We rent catering equipment to kebab shops, events and canteens. Customers want an automatic doner machine: a gas grill that turns the meat, browns it and shaves it without a skilled carver.

1. Take meat stacks up to 90 kg, 420 mm across and 600 mm tall, often wider at the top.
2. Shave uneven meat to a set thickness, adjustable from 1 to 9 mm. Leave at most 60 mm uncut at the foot and a core of 80 mm. A full-height pass takes 5 s at most.
3. Run on bottled gas at 30 mbar through our G1/2 hoses, with at least 9 kW of heat. The heat can be shut off in zones, and stays within 180 mm of an upright stack as it shrinks. Every flame has a failure cut-off.
4. Electricity: 230 V, single phase, 650 W connected.
5. Stand on uneven benches within 850 mm width, 1,200 mm depth and 1,250 mm height. Weigh no more than 145 kg empty.
6. Keep cut meat at 63 °C or more. Hold 1.5 litres of fat, emptied by hand.
7. After an emergency stop the cutter stands still within 2 s, and nothing restarts by itself. No moving part may crush a hand.
8. If the automatic cutting fails during service, the meat must still turn for carving by hand.
9. Renters clean it daily amid fat, steam and wet cloths. Everything that catches meat or fat comes off without tools.
10. Units get rough treatment. Our depot must exchange the complete cutter in 30 minutes, without rewiring.
11. We need 200 a year. This is a premium product: long life counts for more than a low price.

The maker should be a catering equipment firm with sheet, tube, welding, machining, polishing and electrical shops, and with suppliers of castings, plastics, rubber, springs, heat treatment, circuit boards and standard machine parts.

**Design reasoning**

**What the stack asks for**

A full stack weighs 90 × 9.81 = 883 N and has a radius of 210 mm. Its inertia is about ½ × 90 × 0.21² = 2.0 kg m². Reaching 10 rpm in 0.1 s therefore takes 21 N m. The cutter must travel from outside that radius to a core of 40 mm radius, over nearly 600 mm of height. Fat, steam and radiant heat surround all of it.

**Move the blade, not the meat**

I could push the skewer towards a fixed cutter. That means shifting 90 kg and its top bearing by 170 mm, with the heat following. Moving the cutter shifts a column and arm of roughly 40 kg, and the skewer stays in fixed bearings. A straight knife 600 mm long would cut in one stroke, but it can't follow an uneven surface. So a 140 mm round blade rides on a vertical lift, and the lift rides on a horizontal feed.

With 7 mm slices, the feed's 220 mm brings the blade's edge from 254 to 34 mm before the skewer's axis. The lift's 598 mm brings it down to 337 mm above the bench. That is 46 mm above the meat plate; lower down, the arm's feeler would strike the plate.

**Finding the surface and setting the slice**

An optical sensor would look through steam and a film of fat. Instead, a sprung stainless bar touches the meat just below the blade, and a sealed magnetic sensor reads its angle. The bar's face runs through its pivot, so rocking hardly changes the slice. An M6 screw slides the cutting unit along the blade's axis and gives slices of 0.5 to 10.5 mm.

The blade is hardened 420 stainless, held by one slotted screw. Its 0.42 N m motor gives 0.42 / 0.07 = 6 N at the rim, at 3,000 rpm.

**Feed and lift**

Both axes use 16 mm ball screws and 1.9 N m closed-loop steppers. The feed's 5 mm lead needs 300 × 0.005 / (2π × 0.9) = 0.27 N m for 300 N. The driver's current limit holds a stall to 400 N. At blade height that is 400 × 0.815 = 326 N m on the feed rails, or about 2 kN on each of four size 20 carriages, plus about 0.5 kN sideways from the arm's reach. The 60 × 60 × 5 spine bends about 0.4 mm, and its twist adds about 0.5 mm at the blade.

The lift carries about 9.5 kg, or 93 N, and is rated at 350 N. Its 10 mm lead would run back without power. A counterweight would double the moving mass, so a 1 N m spring brake holds it: 2π × 1 / 0.01 = 628 N.

The feed screw runs inside the 120 × 80 × 5 beam, away from fat, and a pin through a slot drives the column.

**Turning 90 kg and letting it go**

A drive above the skewer would sit in the heat and block loading, so it goes below, behind a lip seal. A 60:1 worm gives 0.95 × 60 × 0.45 = 26 N m at half the stepper's holding torque, and needs no brake. A taper roller bearing carries the weight.

Two 10 mm balls drive a 9.1 mm groove under the skewer's foot. Under 90 kg they pass 883 × tan 65.5° × 0.0155 = 30 N m without friction, then slip. The top bush is only 4 mm long, so the skewer can swing about 7° off its hub. The 50 × 50 × 2 post sees at most 400 × 0.71 = 284 N m in a stall, or 48 MPa in bending.

**Heat that follows the meat**

Three radiants at this pitch would cover only 460 mm. Four, at 167 mm pitch, cover 627 mm, each with its own flame-failure tap. The heater slides 140 mm by hand, with a ball detent every 20 mm, and tilts 10° for stacks that are wider at the top. Hinged wings close its sides.

**Fat, water and warm meat**

The trays simply rest in place. Fat runs through the pan and a standpipe into a drawer. Under the pan lies 18 mm of water, warmed by a 250 W element. The standpipe is also the water's overflow.

**Making 200 a year**

Dies and moulds wouldn't repay themselves, so most pieces are 304 sheet, laser-cut and folded. Wet corners are welded tight, and cut edges that hands meet are deburred by hand. Frames are sawn tube. Welding distorts them, so the seats of the feed and lift rails are milled afterwards. One design of motor block and one of nut block, milled in 6061 aluminium, serve both axes. Shafts and hubs are turned. Rails, screws, motors, reducer, bearings, taps and ceramic plaques are bought.

**Cables that move**

Two trunks leave the cabinet through an energy chain to a terminal block in the column. A second chain, 470 mm long, serves the arm. Each lead in the column has a coded plug. The cutting unit has its own socket, so it lifts out without rewiring.

The stop button drops a safety relay, which cuts the drives' 48 V, closes the brake and puts the blade's motor on resistors. Only a separate reset key restores it. A selector lets the skewer turn alone.

**Assembly and service**

Weld and machine the base, then fit the feed, the skewer's drive and the heater's carriage. Each ball screw gets its floating bearing before its drive is built; the finished drive then slides 9.5 mm into its seat. Column, arm, covers, cabinet, bath, heater and skewer follow. In service the guard comes off with two hand screws, and the feeler with a pull on a ball knob. Hand screws also hold the deflector under the arm, the feed's cover and the heater's apron. On the apron, 20 mm heads like the guard's would stand only 4 mm apart at a pitch of 24 mm. Its two screws therefore have 12 mm grips at a pitch of 34 mm, which reach out past the hooks beside them. Food-grade paste guards their hot threads against seizing.

**Check against the brief**

1. Stack: met. A 420 mm stack clears the cabinet by 28 mm, and at 600 mm tall it ends 69 mm below the top bracket. Even with all 90 kg on its rim, the plate sees 883 × 105 / 346 × 6 / 4² = 100 MPa, and 304 yields at about 205. The taper bearing is rated at about 18 kN. The 8 mm ball under the skewer presses a shallow dent into its softer foot: 883 N / 2,000 MPa = 0.44 mm², or about 0.75 mm across.
2. Slices of 0.5 to 10.5 mm and 46 mm uncut: met. Even slices from uneven meat: to be tested. The core is 64 mm with 9 mm slices and 80 mm with 1 mm slices, with the feed at its stop: only just met, with nothing left for tolerances, so the drive pin's slot must become 2 mm longer. A pass takes 598 / 150 = 4.0 s, plus 0.15 s for ramps at 1 m/s²: met.
3. Gas: G1/2 inlet, four zones and four cut-offs: met. The heater stands 125 mm from a full stack and 155 mm from the core: met. A 0.85 mm jet passes about 2.7 kW of butane or 2.4 kW of propane, so 9.5 kW or more in all: to be tested.
4. Power: 350 + 50 + 250 = 650 W of rated output. With supplies of 85% efficiency, all of it at once would draw 400 / 0.85 + 250 = 721 W, and the drive supply may double its share for 5 s. So the main board rests the element while the blade runs, and the blade's driver is limited to 6 A, or 0.57 N m. The drives take 390 W at their ratings, and the blade (0.57 - 0.42) × 314 = 47 W more at its limit. That draws (437 + 50) / 0.85 = 573 W, which leaves 77 W for the extra heat in the blade's windings. With the element on and the blade's 132 W off, it is (258 + 50) / 0.85 + 250 = 612 W: met.
5. Size: 727 wide, 1,047 deep at full tilt and 1,096 high: met. Mass 123 kg: met, to be confirmed on the scales. Five levelling feet suit uneven benches.
6. Meat temperature: to be tested, also in busy hours, when the element often rests. The drawer holds 354 × 200 × 25.7 mm = 1.8 litres below its handle screws: met.
7. Blade stop within 2 s: to be tested. No self-restart: met. No crushing: missed. The gap between column and cabinet closes from 225 to 5 mm with up to 400 N. The arm also comes down to 3 mm above the meat plate, with up to 530 N from its drive and 93 N of weight. Its root rises to 9 mm below the column's cap. Screens round the arm and column must shut hands out of all three gaps, but leave the column's stop button, keys and touch screen in reach; opening one must stop blade, feed and lift until someone restarts them, while the meat turns on. They must lift off for washing, and may add 22 kg and 123 mm of width at most.
8. Turning without cutting: met through the selector, as long as the skewer's own drive, both power supplies, the safety relay and the main board's 24 V lines to it work.
9. Trays, drawer, guard, meat plate, deflector, apron and the feed's cover off without tools: met. The blade, the heater's wings and the water bath are screwed on: missed for these. The blade and the wings need hand screws too. The wings' lower ones need slim heads, to leave room for fingers, and their pivots must hold on to the shims and wave washers, which would otherwise drop among the meat. The blade's must be flat enough to turn behind the guard and must not work loose, and the blade needs a holder that covers its edge. May the bath, wired to 230 V, stay in place and be drained and wiped? Whether steam and wet cloths leave the cabinet and column dry inside has to be tested.
10. Exchange of the cutter: no rewiring, met; 30 minutes, to be tested. So is rough treatment, above all of the ceramic plaques.
11. Volume suits the processes; cost: not costed. Long life isn't shown: it has to be worked out for the ball screws, rails and worm gear.

One trade-off remains: the groove passes less torque as the stack gets lighter. Two more faults stay open. A full stall at mid-height can bend the skewer: 400 × 0.77 / 4 = 77 N m puts 267 MPa on its 12 mm bar, which needs a stronger stainless steel than 304, such as 17-4PH. With the heater fully forward and fully tilted, the wings must stay open, or their feet touch the meat plate; the feet must become narrower.

The model below still lacks the screens, the hand screws of the blade and the wings, and the blade's holder, as well as the longer slot, the stronger skewer and the narrower feet. I won't release it without all of these and an answer about the bath.

design.py (build123d, millimetres) builds the pieces and their assembly, and ends with product, the parts list, where each made piece names the folder of its shop programs. Its other words: bodies: what moves as one, the first standing still; joins: how the copies of a body hold; joints: a tree, each at 0 in the pose drawn; stops: copies that meet at the end of a range; couples: gears, screws, belts and cables; followers: pushed along until they touch; springs: their two ends; cables: drawn only; order: each copy with the way it comes from, and how far; show: about six seconds of the product at work; bends: pressed aside as the other moves; carries: the load of its use; yearly: how many are made in a year; spec: the ratings, loads, sizes and flows of such a product; drives: what moves each axis; tools: tool points with their payload; unit: two parts of one bought reducer or screw. Part 1 of 7:

FILE: design.py
"""Doner robot: a gas grill of four radiants, with a round blade on a feed and a lift that shaves the turning meat."""

import math
from typing import NamedTuple

from build123d import *


# The skewer's axis is the origin, and +y points to the heater. A pair is a span: (from, to).
X, Y, Z = Vector(1, 0, 0), Vector(0, 1, 0), Vector(0, 0, 1)
SIDES = (-1, 1)
ON_BASE = (Align.CENTER, Align.CENTER, Align.MIN)
PITCH = {3: 0.5, 4: 0.7, 5: 0.8, 6: 1, 8: 1.25, 10: 1.5, 16: 2}  # ISO 261, coarse
CLEARANCE = {3: 3.4, 4: 4.5, 5: 5.5, 6: 6.6, 8: 9, 10: 11}  # ISO 273, medium
TAP_DRILL = {3: 2.5, 4: 3.3, 5: 4.2, 6: 5, 8: 6.8, 10: 8.5, 16: 14}
CLINCH = {4: (5.4, 7.9, 2), 6: (8.7, 11, 4)}  # self-clinching nuts: hole, body and height
CAP, BUTTON, SUNK, HEX, GRUB, HAND = "ISO4762", "ISO7380", "ISO10642", "ISO4017", "ISO4026", "hand screw"
G38, G12 = (16.662, 1.337), (20.955, 1.814)  # ISO 228 pipe threads: diameter and pitch
G38_DRILL = 15
TIGHT = 0.01  # a bearing seat's interference
RELIEF = 1.3  # the width of the groove at a ground seat's shoulder
SEAM = 0.1  # half the gap of a corner that is welded


def place(at, up=Z, right=None):
    return Plane(at, x_dir=right, z_dir=up).location


def polar(radius, degrees):
    return radius * math.cos(math.radians(degrees)), radius * math.sin(math.radians(degrees))


def square(pitch):
    return [(a * pitch / 2, b * pitch / 2) for a in SIDES for b in SIDES]


class Screws(NamedTuple):
    """Like screws: the way that their shanks point, and where their heads bear."""

    standard: str
    d: float
    length: float
    way: Vector
    places: list

    def spots(self, *frames):
        return [frame * place(at, -self.way) for frame in frames or [Pos()] for at in self.places]

    def moved(self, frame):
        return self._replace(way=(frame * Pos(self.way)).position - frame.position, places=[(frame * Pos(at)).position for at in self.places])


FEED_RANGE = (-10, 210)
LIFT_RANGE = (-595, 3)
SLICE_RANGE = (-6.8, 3.5)  # slices of 0.5 to 10.5
FEELER_SWING = 40  # 20 to each side of upright
PLUNGER_PULL = 10
HEATER_TRAVEL = 140  # at full tilt, the hooks then stand 5 from the meat plate
HEATER_TILT = 10
LEFT_WING_RANGE, RIGHT_WING_RANGE = (-27, 83), (-90, 15)

# Base
BEAM_X, BEAM_Y, BEAM_Z = (-266, -186), (-345, 421), (57, 177)
BEAM_WALL, BEAM_R, BEAM_MIDDLE_X = 5, 8, sum(BEAM_X) / 2
BEAM_PLUG_T, BEAM_FRONT_T, BEAM_REAR_T = 10, 1.5, 5
CROSS_X, CROSS_Y, CROSS_Z, CROSS_T = (BEAM_X[1], 187), (-55, 70), (60, 125), 4
CROSS_END_T, CROSS_FOOT_X, PAD_T = 3, (160, 215), 5
SELECTOR_AT = (CROSS_X[1] + CROSS_END_T, -34, 105)
CORD_GLAND_AT = (168, CROSS_Y[1], 85)
TUBE, TUBE_WALL, TUBE_R, BRACE_T = 30, 2, 3, 3
CARRIER_X, CARRIER_Y, CARRIER_Z, CARRIER_FRONT = 210, 373, 75, -105  # the tubes' centre lines
CARRIER_FLANGE_T, CARRIER_CAP_T = 5, 2
STAND_T, STAND_X, STAND_Y, STAND_Z, STAND_RIB_T = 8, (-408, -183), (90, 433), (57, 246), 5
BEAM_FEET = [(BEAM_MIDDLE_X, y) for y in (-190, 385)]
CROSS_FOOT, STAND_FOOT, CARRIER_FOOT = (178, 10), (-360, 240), (-15, CARRIER_Y)
COVER_T, COVER_X, COVER_STEP_X, COVER_Z, COVER_LIP = 1.2, (-286, -171), -229, (198, 237), 11
COVER_SLOT_Y, COVER_SLOT_Z = -18, (203.5, 221)
COVER_BRACKETS_Y, COVER_BRACKET_X, COVER_BRACKET_T = (-303, 42), (-257, -233), 4

# Profile rails: width, height, waist, screw hole, counterbore and its depth; their carriages: height, gap, width, length, block, holes along and across, thread
RAIL_20, CARRIAGE_20 = (20, 17.5, 14.6, 6, 9.5, 8.5), (30, 4.6, 44, 77.5, 50.5, 36, 32, 5)
RAIL_15, CARRIAGE_15 = (15, 15, 11, 4.5, 7.5, 5.3), (28, 4.3, 34, 61.4, 39.4, 26, 26, 4)
RAIL_PITCH = 60
SEAT_W, SEAT_DEEP = 22, 1  # a rail's seat is milled after welding, and the rail lies against one of its walls
FEED_SEAT_X = BEAM_X[0] + SEAT_DEEP
FEED_RAIL_L, FEED_RAIL_Y, FEED_RAILS_Z, FEED_CARRIAGES_Y = 400, -115, (79, 155), (-265, -183)
LIFT_RAIL_L, LIFT_RAIL_Z, LIFT_CARRIAGES_Z = 762, 580, (837, 919)
HEATER_RAIL_L, HEATER_RAIL_X = 202, -247.5
HEATER_RAIL_Y, HEATER_CARRIAGE_Y = BEAM_Y[1] - HEATER_RAIL_L / 2, BEAM_Y[1] - CARRIAGE_15[3] / 2
DETENT_D, DETENT_L, DETENT_BALL, DETENT_STROKE = 16, 33, 10, 3.5  # a ball plunger in the left upright's foot holds the heater's slide with 60 N
DETENT_X, DETENT_PITCH, DETENT_HOLE, DETENT_SINK, DETENT_GAP = -217, 20, 4.5, 8, 1  # its seats lie under the stand's top
DETENT_SEATS = [(DETENT_X, HEATER_CARRIAGE_Y - step, STAND_Z[1] - STAND_T) for step in range(0, HEATER_TRAVEL + 1, DETENT_PITCH)]
DETENT = Pos(DETENT_SEATS[0]) * Pos(0, 0, -DETENT_GAP)
DETENT_PRESSED = DETENT_STROKE - DETENT_BALL / 2 - DETENT_GAP - DETENT_SINK / 2 + DETENT_BALL / math.sqrt(2)  # with the ball in a seat

# Ball screw drives: z runs along the screw from its fixed shoulder, and the motor block is fastened by its +x face
BLOCK_X, BLOCK_W, BLOCK_L, RETAINER_T = (-30, 35), 58, 75, 3
BLOCK_TONGUE_W, BLOCK_TONGUE_H = 35.95, 3
BLOCK_STEP_L, BLOCK_STEP_H = 10, 6  # a step at the motor's end lets the block slide along its axis, in the feed's groove and over the screw head under the lift's
FLOATING_D, FLOATING_LEAD_IN, FLOATING_WAY = 22, 1, 9.5  # the 6900's seat, an H7 sliding fit, and the stroke that takes the screw's end into it
GROOVE_W, GROOVE_DEEP, GROOVE_WINDOW_W = 36, 1.5, 38  # the tongue's seat inside the beam is milled through a window, in one set-up with the rails' seats
GROOVE_X = BEAM_X[1] - BEAM_WALL + GROOVE_DEEP
FEED_AXIS_X, FEED_AXIS_Z, FEED_SHOULDER_Y, FEED_LEAD = GROOVE_X - BLOCK_X[1], 117, 80, 5
LIFT_AXIS_X, LIFT_AXIS_Y, LIFT_SHOULDER_Z, LIFT_LEAD = -339, -169, 255, 10
FEED = place((FEED_AXIS_X, FEED_SHOULDER_Y, FEED_AXIS_Z), -Y, X)
LIFT = place((LIFT_AXIS_X, LIFT_AXIS_Y, LIFT_SHOULDER_Z), Z, X)
BLOCK_SEAT, BLOCK_NECK, BLOCK_ROOM, BLOCK_WINDOW, COUPLING_Z = (28, 16), (24, 19), 36, 32, -53
COUPLING_SCREWS = [(8.5, -10), (8.5, 10)]  # x and z, from its middle
NUT_BLOCK_W, NUT_BLOCK_Y, NUT_BLOCK_L, NUT_D, NUT_FLANGE_T = 70, (-33, 23), 40, 28, 10
DRIVE_PIN_Y, DRIVE_PIN_D, DRIVE_PIN_SEAT, DRIVE_SLOT_W, LIFT_NUT_Z = -224, 22, 3.5, 24, 890
DRIVE_SHIM_T, DRIVE_WASHER_T = 0.5, 2  # the shim under the pin is peeled until the nut runs on the screw's axis
DRIVE_PIN_X = FEED_AXIS_X + NUT_BLOCK_Y[0] + DRIVE_PIN_SEAT - DRIVE_SHIM_T
DRIVE_SLOT_Y = [DRIVE_PIN_Y + end - s * (DRIVE_SLOT_W - DRIVE_PIN_D) / 2 for s, end in zip(SIDES, FEED_RANGE)]  # the drive pin stops at its ends
FEED_NUT = FEED * Pos(0, 0, FEED_SHOULDER_Y - DRIVE_PIN_Y + NUT_BLOCK_L / 2) * Rot(0, 0, -90)
LIFT_NUT = LIFT * Pos(0, 0, LIFT_NUT_Z - LIFT_SHOULDER_Z + NUT_BLOCK_L / 2)
MOTOR_SIDE, MOTOR_HOLES, MOTOR_PILOT, MOTOR_L, BRAKE_L, ENCODER_L = 56.4, 47.14, 38.1, 76, 32, 20  # NEMA 23
SENSOR_GAP = 1  # half of what the home sensors see; set by their threads
FEED_SENSOR_AT = (FEED_AXIS_X, DRIVE_PIN_Y - 12, FEED_AXIS_Z - NUT_BLOCK_W / 2 - SENSOR_GAP)
BEAM_CABLE_HOLE, BEAM_CABLE_D = (330, FEED_AXIS_Z), 22

# Column
COLUMN_X, COLUMN_Y, COLUMN_Z = (-417, -292.5), (-310, -137), (28, 988)
SHELL_T, BACK_T, CAP_T, FLOOR_T, FLOOR_RIM = 1.5, 2, 2, 2, 24
SLOT_LIP = [(COLUMN_X[1], -238), (-285, -230.5), (-285, -215)]
STRIP, STRIP_Z = [(-245, COLUMN_Y[1]), (-231, -195), (-247, -214)], 258
SHELL_NOTCH_Z = 182  # the feed carriages stand out below it
FOOT_PLATE_X = (FEED_SEAT_X - CARRIAGE_20[0] - 9, FEED_SEAT_X - CARRIAGE_20[0])  # faced from 10 after welding
FOOT_PLATE_Y, FOOT_PLATE_Z = (-305, -141), (34, LIFT_SHOULDER_Z)
HEAD_PLATE_Z = (COLUMN_Z[1] - 10, COLUMN_Z[1])
SPINE, SPINE_WALL, SPINE_R, SPINE_BACK_Y, SPINE_Z = 60, 5, 8, -241, (185, HEAD_PLATE_Z[0])
SPINE_X, SPINE_FRONT_Y, LIFT_SEAT_Y = FOOT_PLATE_X[0] - SPINE / 2, SPINE_BACK_Y - SPINE, SPINE_BACK_Y - SEAT_DEEP
LIFT_PLATE_Y = (LIFT_SEAT_Y + CARRIAGE_20[0], LIFT_AXIS_Y + NUT_BLOCK_Y[0])  # faced on both sides from 12, since it sets the ball nut on the screw's axis
LIFT_PLATE_X, LIFT_PLATE_Z, TONGUE_Z = (-413, -252), (805, 967), 858
BUFFER_D, BUFFER_H, BUFFER_AT = 15, 8, (-300.5, -207)
LIFT_SENSOR_AT, SENSOR_LUG_T = (-381, LIFT_PLATE_Y[0] - SENSOR_GAP, 955), 4
CAP_LIP = [(-288, -260), (-229, -201)]
CABLE_HOOD_X, CABLE_HOOD_Y, CABLE_HOOD_Z = (-408, -298), (COLUMN_Y[1], 89), (95, 214)
BACK_GLANDS = [(-382, COLUMN_Y[1], 142), (-393, COLUMN_Y[1], 112)]  # M20 for the power trunk, M16 for the signals
JUNCTION = place((SPINE_X - SPINE / 2, -283, 800), -X, -Y)  # the terminal block; its sockets face the column's back
JUNCTION_W, JUNCTION_H, SOCKET_ROWS, SOCKET_PITCH, SOCKETS_HIGH = 24, 44, 6, 30, (12, 32)  # a finger passes between the rows
PLUG_D, PLUG_L, PLUG_NOSE_D, PLUG_NOSE_L, PLUG_KEYS_W = 13, 14, 9.5, 6, (2.6, 1.4)
LEADS = ["Column fan", "Stop", "Brake", "Lift encoder", "Lift motor", "Lift sensor", "Keypad", "Arm fan", "Feeler", "Blade", "Screen"]  # in the order of their sockets
PLUG_CODES = {lead: 45 + 27 * k for k, lead in enumerate(LEADS)}  # degrees from the wide key to the narrow one: each plug fits its own socket only
SOCKETS = {lead: place((-JUNCTION_W / 2, SOCKET_PITCH * (k % SOCKET_ROWS - (SOCKET_ROWS - 1) / 2), SOCKETS_HIGH[k // SOCKET_ROWS]), -X, Z) for k, lead in enumerate(LEADS)}
CHAIN_X, CHAIN_W, CHAIN_H, CHAIN_END_L, CHAIN_LUG_T = -400.5, 27, 18, 26, 4  # the lift's energy chain hangs in a loop beside the spine
CHAIN_ENDS = [place((CHAIN_X, y, z), Y, X) for y, z in ((SPINE_FRONT_Y, 598), (LIFT_PLATE_Y[1], 897))]  # the fixed and the moving one
FEED_CHAIN_X, FEED_CHAIN_W, FEED_CHAIN_H, FEED_CHAIN_BEND_Y, FEED_CHAIN_LUG_T = -386.5, 35, 20, 178, 5  # the feed's lies on the stand's foot, and turns back under the cable hood
FEED_CHAIN_ENDS = [place((FEED_CHAIN_X, 150, STAND_Z[0] + STAND_T), Z, X), place((FEED_CHAIN_X, 5, CABLE_HOOD_Z[1] - SHELL_T - FEED_CHAIN_LUG_T), -Z, X)]  # the fixed and the moving one
CHAIN_GUIDE_X, CHAIN_GUIDE_BACK, CHAIN_GUIDE_Z = -385, -218, (270, 575)
DUCT_X, DUCT_W, DUCT_DEEP, DUCT_FLANGE = (-376, -254), 22, 16, 15
BRUSH_X, BRUSH_Z, BRUSH_T = SLOT_LIP[2][0], (266, HEAD_PLATE_Z[0] - 2), 10
BRISTLE_X, BRISTLE_Z, BRISTLE_ROOT = (BRUSH_X - 1.5, BRUSH_X), (BRUSH_Z[0] + 2, BRUSH_Z[1] - 2), 4
COLUMN_FAN = place((COLUMN_X[0], -195, 175), -X, -Y)
STOP_AT = (-382, COLUMN_Y[0], 170)
POD_X, POD_W, POD_FRONT_Y, POD_Z, POD_T = -358, 132, -363, (622, 807), 1.5
POD_BROW = (-329, 778)
SCREEN_Z, SCREEN, SCREEN_BODY = 700, (104, 130), (84, 110)
KEYPAD_Z, KEYPAD_W, KEYS = (819, 904, 918), (57, 81), [(19, 887), (15, 862), (11.5, 837)]
SCREEN_CABLE_AT, SCREEN_CABLE_D, KEYPAD_TAIL_AT = (-388, COLUMN_Y[0], 660), 18, (POD_X, COLUMN_Y[0], 902)

# Arm
ARM_T, ARM_Y, ARM_Z, ARM_END_X, ARM_END_T, ARM_END_Y = 2, (-340, -280), (919, 968), 128, 6, -240
ARM_SLIT_Y, ARM_SLIT_Z, ARM_SLIT_W = -285, (957.5, 961.5), 4.5  # wide enough for the laser in this plate
ARM_ROOT_Z, ARM_KNEE_X, ARM_LEFT = 907, -164, (-282, -285)
ROOT_BLOCK_X, ROOT_BLOCK_T, ARM_CABLE_Z, ARM_CABLE_D = (-280, -252), 20, 937, 19
ROOT_SLEEVE_BORE, PLUG_WAY_D = 17, PLUG_D + 1  # a plug passes the sleeve beside a thin lead, and the other holes alone
ROOT_X = sum(ROOT_BLOCK_X) / 2
ROOT_DOWELS, ROOT_DOWEL_D, ROOT_DOWEL_L = [(ROOT_X + s * 9.5, ARM_CABLE_Z + s * 10) for s in SIDES], 4, 16
ROOT_DOWEL_SEAT, ROOT_SLEEVE_SEAT = ROOT_DOWEL_D - 2 * TIGHT, ARM_CABLE_D - 0.1  # both are pressed in
FEELER_BLOCK_X, FEELER_BLOCK_BACK = (-136, -121), -234
ARM_BACK = [(ROOT_BLOCK_X[1], -220), (FEELER_BLOCK_X[0], FEELER_BLOCK_BACK)]
ARM_FAN_AT = (-200, -277, ARM_ROOT_Z + ARM_T)
DEFLECTOR_X, DEFLECTOR_Y, DEFLECTOR_T, STANDOFF_L = (-40, 108), (-350, -295), 1.5, 10
FEELER_Y, FEELER_Z, FEELER_X, FEELER_W, FEELER_T, EAR_T = -251, 930, (-108.5, 117), 28, 6, 5
STUB_D, PLUNGER_TIP_D, EAR_PLAY, EAR_GRIP = 6, 5, 0.3, 4.5  # the pivots differ, so that the bar fits one way round only
FEELER = place((0, FEELER_Y, FEELER_Z), X, Y)  # z along its axis, y up
FEELER_BAR = FEELER * Rot(0, 0, FEELER_SWING / 2)  # at rest, its lower edge leans toward the meat
FEELER_PIN_R, LEVER_X, LEVER_L, LEVER_STOP_R, LEVER_LEAN = 9, -143, 20, 14, 10
LEVER = FEELER * Rot(0, 0, LEVER_LEAN)
LEVER_NECK = (LEVER * Pos(0, LEVER_L, LEVER_X)).position
SPRING_ANCHOR_Y, ANGLE_SENSOR_X = -283, -160
BARREL_L, PLUNGER_COLLAR, BALL_KNOB_D = 32, 3, 25
FEELER_SPRING, PLUNGER_SPRING = (6, 0.6, 24), (9, 1.1, BARREL_L - 3 - PLUNGER_COLLAR)  # outside, wire and fitted length
PLUNGER = place((ARM_END_X + ARM_END_T, FEELER_Y, FEELER_Z), X, Y)

# Cutting unit: the origin is the middle of the blade's face, and y is the blade's axis
HEAD_TILT, HEAD_AT = 15, (0, -262, 1000)
HEAD = Location(HEAD_AT, (HEAD_TILT, 0, 0))
SPINDLE = HEAD * Rot(-90, 0, 0)
BLADE_D, BLADE_T, BLADE_BEVEL, BLADE_PIN_R = 140, 2, 14, 13
BLADE_BORE, BLADE_PIN_HOLE, BLADE_SCREW_L, BLADE_SCREW_HEAD, BLADE_SCREW_SLOT = 10.1, 3.3, 11.7, 3, (2.5, 1.5)
BACK_PLATE_W, BACK_PLATE_T, BACK_PLATE_Z, BACK_PLATE_WING = 143, 4, (-35, 88), -35
BACK_PLATE_Y = (-9 - BACK_PLATE_T, -9)
HOOD_T, HOOD_W, HOOD_Y, HOOD_Z, HOOD_CHAMFER = 2, 106, (-184, BACK_PLATE_Y[0]), (-6, 62), 22
CRADLE_T, CRADLE_R, CRADLE_W, CRADLE_Y, CRADLE_Z = 4, 5, 99.6, (-156, -24), (-42, 20)
CRADLE_CABLE_AT = (-CRADLE_W / 2, -72, -24)
CRADLE_DRAINS_X, CRADLE_DRAIN_W, CRADLE_DRAIN_Y, CRADLE_DRAIN_ANGLE = (-22, 22), 24, -135, HEAD_TILT + 10  # they reach past the lowest line of the rear bend
CRADLE_FRONT_T, CRADLE_FRONT_GAP = 2, 1.5
MOTOR_SOCKET, MOTOR_SOCKET_SIZE = place((-28, CRADLE_Y[0] + CRADLE_T, 0), Y, X), (30, 20, 16)  # high on the cradle's end, so that the plug stands above the rim
MOTOR_SOCKET_MOUTH = place((0, -MOTOR_SOCKET_SIZE[1] / 2, MOTOR_SOCKET_SIZE[2] / 2), -Y, X)
CRADLE_VENTS, CRADLE_VENT_D = [(-55, -26), (-43, -28.5)], 8
GUIDE_PINS, GUIDE_PIN_L = [(-135, 8), (-42, 8)], 4
GUIDE_PAD_T = (HOOD_W - CRADLE_W) / 2 - HOOD_T  # on the left, wave washers press the hood onto two sliding pads; its right side floats, 1.2 off the cradle and 0.8 under the pins' heads
KNOB_Z, KNOB_HOLE, HOOD_HOLE_X = 8, 8.8, 20
THICKNESS_WASHER_H = 0.6  # a wave spring takes up the thickness screw's end play, and keeps it from creeping
GUARD_T, GUARD_W = 1.5, BACK_PLATE_W + 4
GUARD_GAP = 2.5  # to the blade's face; the slots' play and the sheets' scatter take 1.2 of it
GUARD = [(GUARD_GAP + GUARD_T, -42), (14.2, 75), (-20, 101), (-34, 98)]  # the front's section, from below; it stays behind the cutting edge, and falls back 10 degrees
GUARD_SCREW_AT, GUARD_PIN_AT = (-23, 66), (-23, 4)
BLADE_MOTOR_D, BLADE_MOTOR_Y, STATOR_Y = 62, (-92, BACK_PLATE_Y[0]), (-66, -52)
FRONT_BEARING_Y = (-29, -21)  # a shoulder and a circlip hold each of its rings
SPINDLE_SEATS = [(10 + TIGHT, BLADE_MOTOR_Y[0] + 0.5, BLADE_MOTOR_Y[0] + 8 - RELIEF), (12 + TIGHT, FRONT_BEARING_Y[0] + RELIEF, FRONT_BEARING_Y[1]), (12 + TIGHT, FRONT_BEARING_Y[1] + 1.1, -9)]  # ground: diameter, from and to
STATOR_SEAT, BEARING_SPRING_H = 50.04, 1.4
MOTOR_LEAD_AT, MOTOR_LEAD_D, MOTOR_LEAD_HOLE = (-13, -14), 7.5, 9  # x and z; one cable holds the phases and the Hall sensors

# Skewer
PLATE_D, PLATE_T, PLATE_Z = 320, 4, 291
BAR, BAR_Z, TIP_D, TIP_TOP = 12, (262, 938), 10, 978
TIP_PLAY, BUSH_L = 0.6, 3  # the short bush lets the skewer swing 7 degrees, off the hub and past the tray's collar
FOOT_D, FOOT_Z, DISC_D, DISC_T = 60, (184, 282), 110, 5
HUB_D, HUB_Z, HUB_SPIGOT, HUB_PIN_Z, CAP_TOP = 50, (165, 181), (44, 174), 169.5, 187.6
DRIVE_BALL, CENTRE_BALL, BALL_R, CENTRE_BALL_Z = 10, 8, 15.5, 191.5
FOOT_GROOVE = (9.1, 8)  # width and depth; its edges meet the drive balls at 65 degrees, and pass 30 N m under 90 kg without friction
BALL_POCKET = 10.6  # a countersink, in which a drive ball drops 3.2
HOUSING_Z, HOUSING_FLANGE, HOUSING_PILOT, HOUSING_PCD = (CROSS_Z[1], 164), (80, 8), 44, 65
LOWER_BEARING_Z, TAPER_Z, SEAL_Z = 127, 141, 157
REDUCER_Z, WORM_Y, REDUCER_FACE_X, REDUCER_RATIO = (58, CROSS_Z[1] - CROSS_T), 35, 58, 60
WORM = place((REDUCER_FACE_X, WORM_Y, sum(REDUCER_Z) / 2), -X, Z)
SHAFT_SEATS = [(17 + TIGHT, REDUCER_Z[1] + 1.5, LOWER_BEARING_Z - 1.1), (17 + TIGHT, LOWER_BEARING_Z, TAPER_Z + 13.25 - RELIEF)]  # ground: diameter, from and to
REDUCER_BORE, KEY_W, KEY_L, KEY_Z, KEY_SEAT = 14, 5, 30, 90, 4  # DIN 6885
POST, POST_R, POST_AT, POST_Z, POST_PLATE_T, GUSSET_T = 50, 4, (-210, 345), (STAND_Z[1] + 8, 936), 8, 4
BRACKET_T, BRACKET_Z, BRACKET_R, BRACKET_X, BRACKET_JOG = 6, 966, 16, (-240, -185), (285, 325)

# Bath and trays
TRAY_T, BATH_T = 1, 1.5
BATH_X, BATH_Y, BATH_Z, PAN_TOP = (BEAM_X[1], -BEAM_X[1]), (-407, CROSS_Y[0]), (62, 170), 146
DRAIN_PORT, DRAIN_SOCKET_FLATS, DRAIN_SOCKET_L, DRAIN_THREAD_L = 8, 22, 16, 10
DRAIN_AT = (BATH_X[1], -385, BATH_Z[0] + BATH_T + DRAIN_PORT / 2)  # the port's lower edge is level with the floor
VALVE_FLATS, VALVE_L, VALVE_WAIST, VALVE_STEM_Z, VALVE_PLUG_D = 21, 34, (8, 22), 15, 13
BATH_BRACKET_T, BATH_BRACKET_PAD_T, BATH_BRACKET_W, BATH_BRACKET_TIP = 8, 10, 26, (170, 8)  # its arm reaches from the beam under the bath's front, before the drawer
BATH_BRACKET_X, BATH_BRACKET_Y, BEAM_FRONT_SCREWS_Z = -201, BEAM_Y[0] - BEAM_FRONT_T - BATH_BRACKET_PAD_T, (75, 155)
BEARER, BEARERS_Y = (12, 20), (-350, -110)  # width and height
PAN_X, PAN_Y, PAN_Z, PAN_LIP = (-177, 175), (-402, -59), BATH_Z[0] + BATH_T + BEARER[1], 10
OUTLET_AT = (sum(PAN_X) / 2, sum(PAN_Y) / 2)  # the fat leaves the pan here, and falls through the bath into the drawer
SPOUT_D, SPOUT_L, STANDPIPE_D, STANDPIPE_Z = 20, 6, 28, (BATH_Z[0] - 5, PAN_Z - 2)
INSERT_H = 8
LID_X, LID_Y, LID_HOOK, LID_LIP, LID_STEP = (-3, 181), (-403, -66), (-424, 172.5), 6, 1.5
SHIELD = [(183, -404, 160), (183, -404, 171), (204, -430, 171), (274, -500, 207), (283, -509, 194)]  # its corner, from the inner lip out
SHIELD_RIGHT_END, SHIELD_LEFT_END = 17, -314
REAR_TRAY_X, REAR_TRAY_Y, REAR_TRAY_Z, REAR_TRAY_FALL = (-166, 168), (-72, 315), 148.5, 0.05
COLLAR_D, COLLAR_TOP, TRAY_BEARERS_X = 66, 168, (-120, 120)
TRAY_LUG_Y, TRAY_LUG_H = (0, 30), 5
DRAWER_X, DRAWER_Y, DRAWER_Z, DRAWER_T, DRAWER_END_Y = (-172, 182), (-340, -138), (14, 53), 1.5, (-350, -128)
HANDLE_Z, HANDLE_PITCH = 44, 112
BUNG_AT, BUNG_D = (128, DRAWER_Y[0], 25), 10
ELEMENT_X, ELEMENT_Y, ELEMENT_D, ELEMENT_GAP = (-115, 165), -90, 6.5, 36
ELEMENT_CLAMP_X, ELEMENT_CLAMP_W, ELEMENT_CLAMP_T, ELEMENT_GROOVE = (-105, 174), 54, 10, 6.6
STUD_HOLE, STUD_RELIEF = 4.5, (8, 1.5)  # the relief takes a weld stud's flange
ELEMENT_COVER_X, ELEMENT_COVER_Y, COVER_STANDOFF_L = (-180, 180), (-122, -59), 20
ELEMENT_COVER_Z = BATH_Z[0] - ELEMENT_CLAMP_T - COVER_STANDOFF_L - TRAY_T
ELEMENT_BLOCK = place((-148, ELEMENT_Y, BATH_Z[0]), -Z, X)  # the ceramic terminal block
ELEMENT_GLAND_AT = (ELEMENT_BLOCK.position.X, ELEMENT_COVER_Y[1], 46)

# Cabinet
CABINET_X, CABINET_Y, CABINET_Z, CABINET_T, DOOR_X = (-402, -225), (78, 308), (221, 925), 1.2, -434
CABINET_STEP_X, CABINET_FLOOR_T = BEAM_X[0] - STAND_T - 1, 3
PANEL_X, PANEL_T, PANEL_Y, PANEL_Z = CABINET_X[1] - CABINET_T - STANDOFF_L, 4, (88, 298), (280, 912)
PANEL = place((PANEL_X - PANEL_T, 0, 0), -X, -Y)  # its face: x is the product's -y, y is up
SUPPLY_48_AT, SUPPLY_24_AT, BOARD_AT = (-226, 795), (-120, 850), (-193, 455)
DRIVERS_AT = [(-y, 600) for y in (112, 190, 232)]  # feed, lift and skewer
BLADE_DRIVER_AT, RELAY_AT, BREAKER_AT, TERMINALS_AT = (-276, 600), (-205, 335), (-250, 335), (-282, 335)
SAFETY_RELAY_AT, RESISTOR_AT = (-112, 735), (-148, 735)
BOARD, BOARD_HOLES, BOARD_T = (150, 90), (140, 80), 1.6
BOARD_HEADERS = [*((52 - 26 * k, y) for y in (36, -36) for k in range(5)), (-60, 14)]
CONTACTOR_AT, CONTACTOR_HOLES = (-314, 352), 25
CABINET_FAN = place((DOOR_X, 193, 330), -X, -Y)
CABINET_GLANDS, TRUNK_GLAND = [(-370 + 14 * k, 294 if k % 2 else 264) for k in range(7)], (-370, 328)  # M16, and M20 for the power trunk

# Heater
HEATER_T, HEATER_X, HEATER_BACK, HEATER_Z, HEATER_PLATE_T = 1.2, (-175, 225), 441, (216, 938), 2
FRAME_Y, FRAME_X = 335, 108
RIGHT_CHEEK = [(HEATER_X[1], HEATER_BACK), (HEATER_X[1], 357), (165, 297), (FRAME_X, FRAME_Y)]
LEFT_CHEEK = [(HEATER_X[0], HEATER_BACK), (HEATER_X[0], 314), (-160, 299), (-FRAME_X, FRAME_Y)]
HEATER_BACK_Z, HEATER_FLANGE = 290, 22
BURNER_PITCH, BURNER_FIRST, WINDOW, PLAQUE = 167, 337, (162, 126), (182, 138, 13)
BURNERS_Z = [BURNER_FIRST + k * BURNER_PITCH for k in range(4)]
BURNER_STUD_L = 15  # squeezes the 3 mm gasket behind the plaque to 2
GASKET_T, GASKET_W = BURNER_STUD_L - PLAQUE[2], 10
BURNERS = [Pos(0, FRAME_Y + HEATER_PLATE_T + BURNER_STUD_L, z) for z in BURNERS_Z]  # the box's rim
RIBS_Z = [BURNER_FIRST + (k - 0.5) * BURNER_PITCH for k in range(5)]
BOX, BOX_T, VENTURI_D, VENTURI_X = (168, 40, 132), 1, 28, (10, 116)
VENTURI_THROAT, VENTURI_THROAT_X, VENTURI_MOUTH = 19, (85, 104), 26
TAP_RISE, TAP_INLET, TAP_OUTLET = 24, (30, -25), -64
FACE = place((195, 327, 0), (1, -1, 0), (1, 1, 0))  # the chamfer that carries the taps: z out, y up
TAPS = [FACE * Pos(0, z + TAP_RISE, 0) for z in BURNERS_Z]
NOZZLE_AT = (FACE * Pos(0, 0, TAP_OUTLET)).position
MANIFOLD_AT = (FACE * Pos(TAP_INLET[0], 0, TAP_INLET[1])).position
MANIFOLD_D, MANIFOLD_WALL, MANIFOLD_Z, INLET_Z, INLET_END = 21.3, 2.6, (314, 885), 332, 474
INLET_D, INLET_BRACKET_X, INLET_BRACKET_Z = 16, (184, 223), (318, 420)
PROBE_X = 96  # the thermocouples
PIVOT_Y, PIVOT_Z, TILT_PIN = 393, 382, (390, 233)
UPRIGHT_T, UPRIGHT_GAP, UPRIGHT_Y, UPRIGHT_TOP = 5, 1, (367, 413), 398
LEFT_UPRIGHT_T = 8  # its foot keeps the heater from pitching
UPRIGHTS_X = (HEATER_X[0] + HEATER_T + UPRIGHT_GAP, HEATER_X[1] - HEATER_T - UPRIGHT_GAP)  # their outer faces
SLIDER_AT, SLIDER_D, SLIDER_Z = (207, 347), 20, (CARRIER_Z + TUBE / 2, 113)
TILT_SCREW_X, TILT_SCREW_Z, TILT_KNOB_Y, TILT_PLATE_T, TILT_NUT_D, TILT_NUT_END = 199, 269, 285, 4, 18, 362
TIE_D = 20
TILT_BALL, TILT_NECK, KEEPER_W = 6.5, 4, 26  # the tilt screw's end, which passes its nut, and the fork that holds it
LUG_W, LUG_T, LUG_X, LUG_EYE_Z = 16, 3, -140, (HEATER_Z[0] + TILT_SCREW_Z - TUBE / 2) / 2
TILT_SPRING, TILT_SPRING_Y = (14, 1.6, 70), 331  # outside, wire and fitted length; its front end
WING_T, WING_SHIM, WING_SHOULDER = 2, 0.3, 3
WING_PIVOT, WING_OFFSET, WING_LEGS, WING_KINK, WING_NOTCH = (101, 318), 12, (70, 46), 28, (36, 315)
QUADRANT_R, QUADRANT_TEETH = 34, range(8, 105, 8)
RIGHT_WING, LEFT_WING = Pos(*WING_PIVOT) * Rot(0, 0, -27), Pos(-WING_PIVOT[0], WING_PIVOT[1]) * Rot(0, 0, 35)
HOOKS_X, APRON_W, APRON, APRON_LIP_Z = (-28, 28), 244, [(262, 193), (308, 205), (FRAME_Y, 211)], 210.5


def rail_holes(length):
    count = int((length - 14) // RAIL_PITCH) + 1
    return [(k - (count - 1) / 2) * RAIL_PITCH for k in range(count)]


def carriage_holes(size):
    return [(a * size[5] / 2, b * size[6] / 2) for a in SIDES for b in SIDES]


# Screws of the base
FEED_RAIL_SCREWS = Screws(CAP, 5, 14, X, [(FEED_SEAT_X - RAIL_20[1] + RAIL_20[5], FEED_RAIL_Y + s, z) for z in FEED_RAILS_Z for s in rail_holes(FEED_RAIL_L)])
FEED_CARRIAGE_SCREWS = Screws(CAP, 5, 14, X, [(FOOT_PLATE_X[0], y + a, z + b) for z in FEED_RAILS_Z for y in FEED_CARRIAGES_Y for a, b in carriage_holes(CARRIAGE_20)])
DRIVE_PIN_SCREW = Screws(CAP, 10, 65, X, [(FOOT_PLATE_X[0] - DRIVE_WASHER_T, DRIVE_PIN_Y, FEED_AXIS_Z)])
BEAM_FRONT_SCREWS = Screws(BUTTON, 5, 10, Y, [(BATH_BRACKET_X - 35, BEAM_Y[0] - BEAM_FRONT_T, z) for z in BEAM_FRONT_SCREWS_Z])
BATH_BRACKET_SCREWS = Screws(CAP, 8, 30, Y, [(BATH_BRACKET_X, BATH_BRACKET_Y - BATH_BRACKET_T, z) for z in BEAM_FRONT_SCREWS_Z])
BEAM_REAR_SCREWS = Screws(BUTTON, 5, 10, Z, [(BEAM_MIDDLE_X + s * 20, BEAM_Y[1] - 15, BEAM_Z[0]) for s in SIDES])
CARRIER_SCREWS = Screws(CAP, 8, 12, -X, [(BEAM_X[1] + CARRIER_FLANGE_T + 1.6, CARRIER_Y + s * 28, CARRIER_Z + 10) for s in SIDES])
HEATER_RAIL_SCREWS = Screws(CAP, 4, 16, -Z, [(HEATER_RAIL_X, HEATER_RAIL_Y + s, BEAM_Z[1] + RAIL_15[1] - RAIL_15[5]) for s in rail_holes(HEATER_RAIL_L)])
HEATER_CARRIAGE_SCREWS = Screws(CAP, 4, 12, -Z, [(HEATER_RAIL_X + b, HEATER_CARRIAGE_Y + a, BEAM_Z[1] + CARRIAGE_15[0] + LEFT_UPRIGHT_T) for a, b in carriage_holes(CARRIAGE_15)])
HEATER_STOP_SCREW = Screws(CAP, 8, 10, -Z, [(HEATER_RAIL_X + 12, BEAM_Y[1] - CARRIAGE_15[3] - HEATER_TRAVEL - 6.5, BEAM_Z[1])])
COVER_SCREWS = Screws(HAND, 4, 6, -Z, [(sum(COVER_BRACKET_X) / 2, COVER_BRACKETS_Y[1] + 18, COVER_Z[1])])
STAND_SCREWS = Screws(CAP, 5, 14, X, [(BEAM_X[0] - STAND_T, y, z) for y in (120, 260, 400) for z in (85, 155)])
POST_SCREWS = Screws(CAP, 8, 16, -Z, [(x, y, POST_Z[0]) for x, y in ((-203, 266), (-229, 396), (-195, 396))])
BRACKET_SCREWS = Screws(HEX, 6, 12, -Z, [(POST_AT[0] - 2 + a, POST_AT[1] + 15 + b, POST_Z[1] + POST_PLATE_T + BRACKET_T) for a, b in square(26)])
HOUSING_SCREWS = Screws(CAP, 6, 20, -Z, [(*polar(HOUSING_PCD / 2, a), HOUSING_Z[0] + HOUSING_FLANGE[1]) for a in range(45, 360, 90)])
HUB_SCREW = Screws(GRUB, 4, 5, -X, [(HUB_D / 2, 0, HUB_SPIGOT[1] + 3.8)])
HUB_SEATS = [Rot(0, 0, a) for a in range(45, 360, 90)]  # the screws stand in the first and the third
BATH_SIDE_SCREWS = Screws(BUTTON, 5, 8, -X, [(BATH_X[0] + BATH_T, y, 135) for y in (-300, -100)])
BATH_REAR_SCREWS = Screws(BUTTON, 4, 6, Y, [(x, BATH_Y[1] - BATH_T, 108) for x in (-60, 165)])
HANDLE_SCREWS = Screws(BUTTON, 6, 12, X, [(DRAWER_X[1], sum(DRAWER_Y) / 2 + s * HANDLE_PITCH / 2, HANDLE_Z) for s in SIDES])
ELEMENT_STUDS = [(x, ELEMENT_Y, BATH_Z[0]) for x in (-80, -5, 70, 145, ELEMENT_BLOCK.position.X)]
ELEMENT_COVER_SCREWS = Screws(BUTTON, 4, 6, Z, [(x, ELEMENT_Y, ELEMENT_COVER_Z) for x in (-60, 110)])
# Screws of a ball screw drive, in its own frame
BLOCK_HOLES = [(s * 11, z) for s in SIDES for z in (-15, -52)]
FEED_BLOCK_SCREWS = Screws(CAP, 6, 14, -X, [(BLOCK_X[1] + BEAM_WALL - GROOVE_DEEP, y, z) for y, z in BLOCK_HOLES])
LIFT_BLOCK_SCREWS = Screws(CAP, 6, 16, -X, [(BLOCK_X[1] + FOOT_PLATE_X[1] - FOOT_PLATE_X[0], y, z) for y, z in BLOCK_HOLES])
RETAINER_SCREWS = Screws(BUTTON, 4, 10, -Z, [(a, b, RETAINER_T) for a, b in square(31)])
MOTOR_SCREWS = Screws(CAP, 4, 12, Z, [(a, b, -5) for a, b in square(MOTOR_HOLES)])
WORM_SCREW = Screws(GRUB, 4, 4, -X, [(7.5, 0, 13)])
NUT_SCREWS = Screws(CAP, 5, 20, -Z, [(*polar(19, a), NUT_FLANGE_T) for a in range(45, 360, 90)])
NUT_BLOCK_SCREWS = Screws(CAP, 6, 65, -Y, [(s * 27, NUT_BLOCK_Y[1], -NUT_BLOCK_L / 2) for s in SIDES])
# Screws of the column
LIFT_RAIL_SCREWS = Screws(CAP, 5, 14, -Y, [(SPINE_X, LIFT_SEAT_Y + RAIL_20[1] - RAIL_20[5], LIFT_RAIL_Z + s) for s in rail_holes(LIFT_RAIL_L)])
LIFT_CARRIAGE_SCREWS = Screws(SUNK, 5, 14, -Y, [(SPINE_X + b, LIFT_PLATE_Y[1], z + a) for z in LIFT_CARRIAGES_Z for a, b in carriage_holes(CARRIAGE_20)])
COLUMN_FLOOR_SCREWS = Screws(CAP, 4, 14, -X, [(FOOT_PLATE_X[1], y, 43) for y in (-275, -160)])
SHELL_FRONT_SCREWS = Screws(BUTTON, 4, 6, Y, [(x, COLUMN_Y[0], 39) for x in (-381, -316)])
SHELL_RIGHT_SCREWS = Screws(BUTTON, 4, 6, -X, [(COLUMN_X[1], -254, z) for z in (271, 575, 880)])
SHELL_LEFT_SCREWS = Screws(BUTTON, 4, 8, X, [(COLUMN_X[0], y, z) for y in (-270, -160) for z in (39, sum(HEAD_PLATE_Z) / 2)])
BACK_SCREWS = Screws(BUTTON, 4, 8, -Y, [(x, COLUMN_Y[1], z) for x in (-400, -320) for z in (39, sum(HEAD_PLATE_Z) / 2)])
BRUSH_SCREWS = Screws(BUTTON, 4, 8, -Y, [(BRUSH_X, COLUMN_Y[1], z) for z in (290, 620, 950)])
CHAIN_SCREWS = Screws(BUTTON, 3, 6, -Z, [(s * 6, 0, 2) for s in SIDES])  # in a chain end's frame
DUCT_SCREWS = Screws(BUTTON, 4, 8, -Y, [(x, LIFT_PLATE_Y[1] + TRAY_T, ARM_CABLE_Z + 19.5) for x in (-366, -295)])
CAP_SCREWS = Screws(BUTTON, 5, 10, -Z, [(x, y, COLUMN_Z[1] + CAP_T) for x, y in ((-396, -298), (-404, -284), (-316, -298), (-404, -189), (-382, -150), (-300, -150), (-248, -186))])
CAP_BOLTS = Screws(HEX, 6, 10, -Z, [(-312, y, COLUMN_Z[1] + CAP_T) for y in (-277, -222)])
POD_TOP_SCREWS = Screws(BUTTON, 4, 6, -Z, [(POD_X + s * 45, -320, POD_Z[1]) for s in SIDES])
POD_BOTTOM_SCREWS = Screws(BUTTON, 4, 6, Z, [(x, y, POD_Z[0]) for x, y, _ in POD_TOP_SCREWS.places])
SCREEN_SCREWS = Screws(BUTTON, 3, 5, -Y, [(POD_X + a * 47.5, POD_FRONT_Y + POD_T, SCREEN_Z + b * 45) for a in SIDES for b in SIDES])
FAN_SCREWS = Screws(BUTTON, 4, 16, -Z, [(a, b, 8) for a, b in square(71.5)])  # in the fan's frame
# Screws of the arm and, in its own frame, of the cutting unit
ARM_SCREWS = Screws(CAP, 8, 25, -Y, [(ROOT_X, LIFT_PLATE_Y[1], ARM_CABLE_Z + s * 19) for s in SIDES])
ARM_FLOOR_SCREWS = Screws(BUTTON, 4, 8, Z, [(x, y, ARM_ROOT_Z) for x, y in ((-275, -226), (-257, -227), (-128.5, -271))])
ARM_FAN_SCREWS = Screws(BUTTON, 3, 12, Z, [(ARM_FAN_AT[0] + a, ARM_FAN_AT[1] + b, ARM_ROOT_Z - 4) for a, b in square(32)])
ANGLE_SENSOR_SCREWS = Screws(BUTTON, 3, 8, Z, [(ANGLE_SENSOR_X, FEELER_Y + s * 6, ARM_ROOT_Z) for s in SIDES])
DEFLECTOR_SCREWS = Screws(HAND, 4, 6, Z, [(x, -325, ARM_Z[0] - STANDOFF_L - DEFLECTOR_T) for x in (-20, 60, 95)])
LEVER_SCREW = Screws(GRUB, 4, 5, Y, [(0, -9, LEVER_X)])  # in the lever's frame
BLADE_MOTOR_SCREWS = Screws(SUNK, 4, 10, -Y, [(x, BACK_PLATE_Y[1], z) for x, z in square(34)])
END_SHIELD_SCREWS = Screws(CAP, 3, 10, Y, [(x, BLADE_MOTOR_Y[0] - 4, z) for x, z in square(39.6)])
MOTOR_SOCKET_SCREWS = Screws(BUTTON, 3, 8, Z, [(s * 10, 0, -CRADLE_T) for s in SIDES]).moved(MOTOR_SOCKET)
# Screws of the cabinet; those of the units in the panel's frame
CABINET_SCREWS = Screws(CAP, 5, 10, -Z, [(-237, y, STAND_Z[1] + CABINET_FLOOR_T) for y in (125, 195, 265)])
PANEL_SCREWS = Screws(BUTTON, 4, 6, -X, [(CABINET_X[1], y, z) for y, z in ((160, 401), (160, 608), (160, 815), (288, 500), (288, 710))])
CONTACTOR_SCREWS = Screws(BUTTON, 4, 6, Y, [(CONTACTOR_AT[0] + a, CABINET_Y[0], CONTACTOR_AT[1] + b) for a, b in square(CONTACTOR_HOLES)])
DOOR_SCREWS = [Screws(BUTTON, 4, 6, -s * Y, [(CABINET_X[0] + 9, y + s * (CABINET_T + 0.1), z) for z in (300, 850)]) for s, y in zip(SIDES, CABINET_Y)]
SUPPLY_48_HOLES, SUPPLY_24_HOLES = [(a * 25, b * 75) for a in SIDES for b in SIDES], [(0, s * 27.5) for s in SIDES]
SUPPLY_SCREWS = Screws(BUTTON, 4, 8, Z, [(x + a, y + b, -PANEL_T) for (x, y), holes in ((SUPPLY_48_AT, SUPPLY_48_HOLES), (SUPPLY_24_AT, SUPPLY_24_HOLES)) for a, b in holes])
UNIT_EARS = {"driver": 56, "relay": 24, "breaker": 46, "terminals": 44, "junction": 100}  # from the middle to each screw

UNITS_AT = [*((at, "driver") for at in (*DRIVERS_AT, BLADE_DRIVER_AT)), (RELAY_AT, "relay"), (BREAKER_AT, "breaker"), (TERMINALS_AT, "terminals"), (SAFETY_RELAY_AT, "terminals"), (RESISTOR_AT, "relay")]
UNIT_SCREWS = Screws(BUTTON, 4, 8, -Z, [(x, y + s * UNIT_EARS[kind], 3) for (x, y), kind in UNITS_AT for s in SIDES])
JUNCTION_SCREWS = Screws(BUTTON, 4, 8, -Z, [(0, s * UNIT_EARS["junction"], 3) for s in SIDES]).moved(JUNCTION)
BOARD_SCREWS = Screws(BUTTON, 4, 6, -Z, [(BOARD_AT[0] + a * BOARD_HOLES[0] / 2, BOARD_AT[1] + b * BOARD_HOLES[1] / 2, STANDOFF_L + BOARD_T) for a in SIDES for b in SIDES])
EARTH_SCREW = Screws(CAP, 5, 12, -Z, [(-160, 300, 1.6)])
# Screws of the heater; those of a burner, a tap and the tilt plate in their own frames
BURNER_SCREWS = Screws(BUTTON, 4, 6, -Y, [(a * 96, BOX_T, b * 48) for a in SIDES for b in SIDES])
TAP_SCREWS = Screws(BUTTON, 4, 5, -Z, [(0, s * 15, 0) for s in SIDES])
TILT_PLATE_SCREWS = Screws(BUTTON, 4, 6, -Z, [(a * 19, TILT_SCREW_Z + b * 34, 0) for a in SIDES for b in SIDES])
APRON_SCREWS = Screws(HAND, 4, 6, Y, [(s * 17, FRAME_Y - HEATER_T, 226) for s in SIDES])
HEATER_BACK_SCREWS = Screws(BUTTON, 4, 6, -Y, [(x, HEATER_BACK + HEATER_T, z) for x in (HEATER_X[0] + 13, HEATER_X[1] - 13) for z in (440, 670, 905)])
INLET_SCREWS = Screws(BUTTON, 4, 8, -Y, [(HEATER_X[1] - 13, HEATER_BACK + BRACE_T, z) for z in (362, 412)])
SLIDER_SCREW = Screws(CAP, 6, 20, -Z, [(*SLIDER_AT, SLIDER_Z[1] + UPRIGHT_T)])


# ---------------------------------------------------------------- features
# A panel is a list of corners (x, y, z), with a radius after any that is rounded.


def rect(a, b, r=0):
    return [(a[0], b[0], r), (a[1], b[0], r), (a[1], b[1], r), (a[0], b[1], r)]


def about(middle, size):
    return middle - size / 2, middle + size / 2


def on_x(x, corners):
    return [(x, *c) for c in corners]


def on_y(y, corners):
    return [(c[0], y, *c[1:]) for c in corners]


def on_z(z, corners):
    return [(c[0], c[1], z, *c[2:]) for c in corners]


def walls(on, span, path):
    """The panels of a section that runs over a span, square to the plane that "on" draws in."""
    return [on(span[0], [a, b]) + on(span[1], [b, a]) for a, b in zip(path, path[1:])]


def outline(panel):
    face = Face(Wire.make_polygon([c[:3] for c in panel]))
    for c in panel:
        if len(c) > 3 and c[3]:
            face = face.fillet_2d(c[3], [face.vertices().sort_by_distance(c[:3])[0]])
    return face


def pad(panel, reach, mode=Mode.ADD):
    extrude(outline(panel), reach.length, dir=reach.normalized(), mode=mode)


def cut(panel, reach):
    pad(panel, reach, Mode.SUBTRACT)


def block(xs, ys, zs, r=0, mode=Mode.ADD):
    pad(on_z(zs[0], rect(xs, ys, r)), Z * (zs[1] - zs[0]), mode)


def rods(places, way, d, length, mode=Mode.ADD):
    with Locations(*[place(at, way) for at in places]):
        Cylinder(d / 2, length, align=ON_BASE, mode=mode)


def drill(places, way, d, depth):
    rods(places, way, d, depth, Mode.SUBTRACT)


def drill_blind(places, way, d, depth):
    """Holes that end in the drill's point."""
    drill(places, way, d, depth)
    with Locations(*[place(Vector(at) + way * depth, way) for at in places]):
        Cone(d / 2, 0, d / 2 / math.tan(math.radians(59)), align=ON_BASE, mode=Mode.SUBTRACT)


def tap_blind(places, way, d, depth):
    drill(places, way, d, depth)
    drill_blind(places, way, TAP_DRILL[d], depth + 3 * PITCH[d])


def floating_seat(at, way, depth):
    """A bore for a ball screw's floating bearing, from the side where that enters."""
    drill([at], way, FLOATING_D, depth)
    with Locations(place(at, way)):
        Cone(FLOATING_D / 2 + FLOATING_LEAD_IN, FLOATING_D / 2, FLOATING_LEAD_IN, align=ON_BASE, mode=Mode.SUBTRACT)


def clear(screws, d=None):
    drill(screws.places, screws.way, d or CLEARANCE[screws.d], screws.length)
    if screws.standard == SUNK:
        with Locations(*[place(at, screws.way) for at in screws.places]):
            Cone(1.12 * screws.d + 0.05, screws.d / 2, 0.62 * screws.d + 0.05, align=ON_BASE, mode=Mode.SUBTRACT)


def tap(screws, past=2):
    drill(screws.places, screws.way, screws.d, screws.length + past)


def tap_deep(screws):
    tap_blind(screws.places, screws.way, screws.d, screws.length + 1.5 * PITCH[screws.d])


def slot(start, end, width, reach):
    start, end = Vector(start), Vector(end)
    with BuildSketch(Plane((start + end) / 2, x_dir=end - start, z_dir=reach)) as sketch:
        SlotCenterToCenter((end - start).length, width)
    extrude(sketch.sketch, reach.length, mode=Mode.SUBTRACT)


def seat_middle(rail, wall):
    """The middle of the seat in which a rail lies against the wall on that side."""
    return rail - wall * (SEAT_W - RAIL_20[0]) / 2


def turned(*half, mode=Mode.ADD):
    """Revolves half a section, given as (diameter, z), about z."""
    revolve(outline([(c[0] / 2, 0, *c[1:]) for c in half]), Axis.Z, mode=mode)


def ring(bore, d, zs, mode=Mode.ADD):
    turned((bore, zs[0]), (d, zs[0]), (d, zs[1]), (bore, zs[1]), mode=mode)


def hexagon(flats, zs, mode=Mode.ADD):
    pad(on_z(zs[0], [polar(flats / math.sqrt(3), a) for a in range(0, 360, 60)]), Z * (zs[1] - zs[0]), mode)


def box_tube(on, span, a, b, wall, r):
    reach = Vector(on(span[1] - span[0], [(0, 0)])[0])
    pad(on(span[0], rect(a, b, r)), reach)
    cut(on(span[0], rect((a[0] + wall, a[1] - wall), (b[0] + wall, b[1] - wall), r - wall)), reach)


def vent_grid(across, pitch):
    count = int(across / pitch)
    return [(a * pitch, b * pitch) for a in range(-count, count + 1) for b in range(-count, count + 1) if math.hypot(a, b) * pitch <= across / 2]


def panel_edges(panel):
    """Each edge of a panel: its ends, the way out of the panel, and whether the corners at its ends are convex."""
    p = [Vector(c[:3]) for c in panel]
    normal = sum((a.cross(b) for a, b in zip(p, p[1:] + p[:1])), Vector()).normalized()
    convex = [(p[k] - p[k - 1]).cross(p[(k + 1) % len(p)] - p[k]).dot(normal) > 1e-6 for k in range(len(p))]
    return [(p[k - 1], p[k], (p[k] - p[k - 1]).cross(normal).normalized(), convex[k - 1], convex[k]) for k in range(len(p))], normal


def shared_edge(one, other):
    for edge in one:
        along, length = (edge[1] - edge[0]).normalized(), (edge[1] - edge[0]).length
        for mate in other:
            ends = sorted((p - edge[0]).dot(along) for p in mate[:2])
            start, end = max(ends[0], 0), min(ends[1], length)
            if end - start > 1 and all((p - edge[0]).cross(along).length < 1e-3 for p in mate[:2]):
                return edge[0] + along * start, edge[0] + along * end, edge, mate
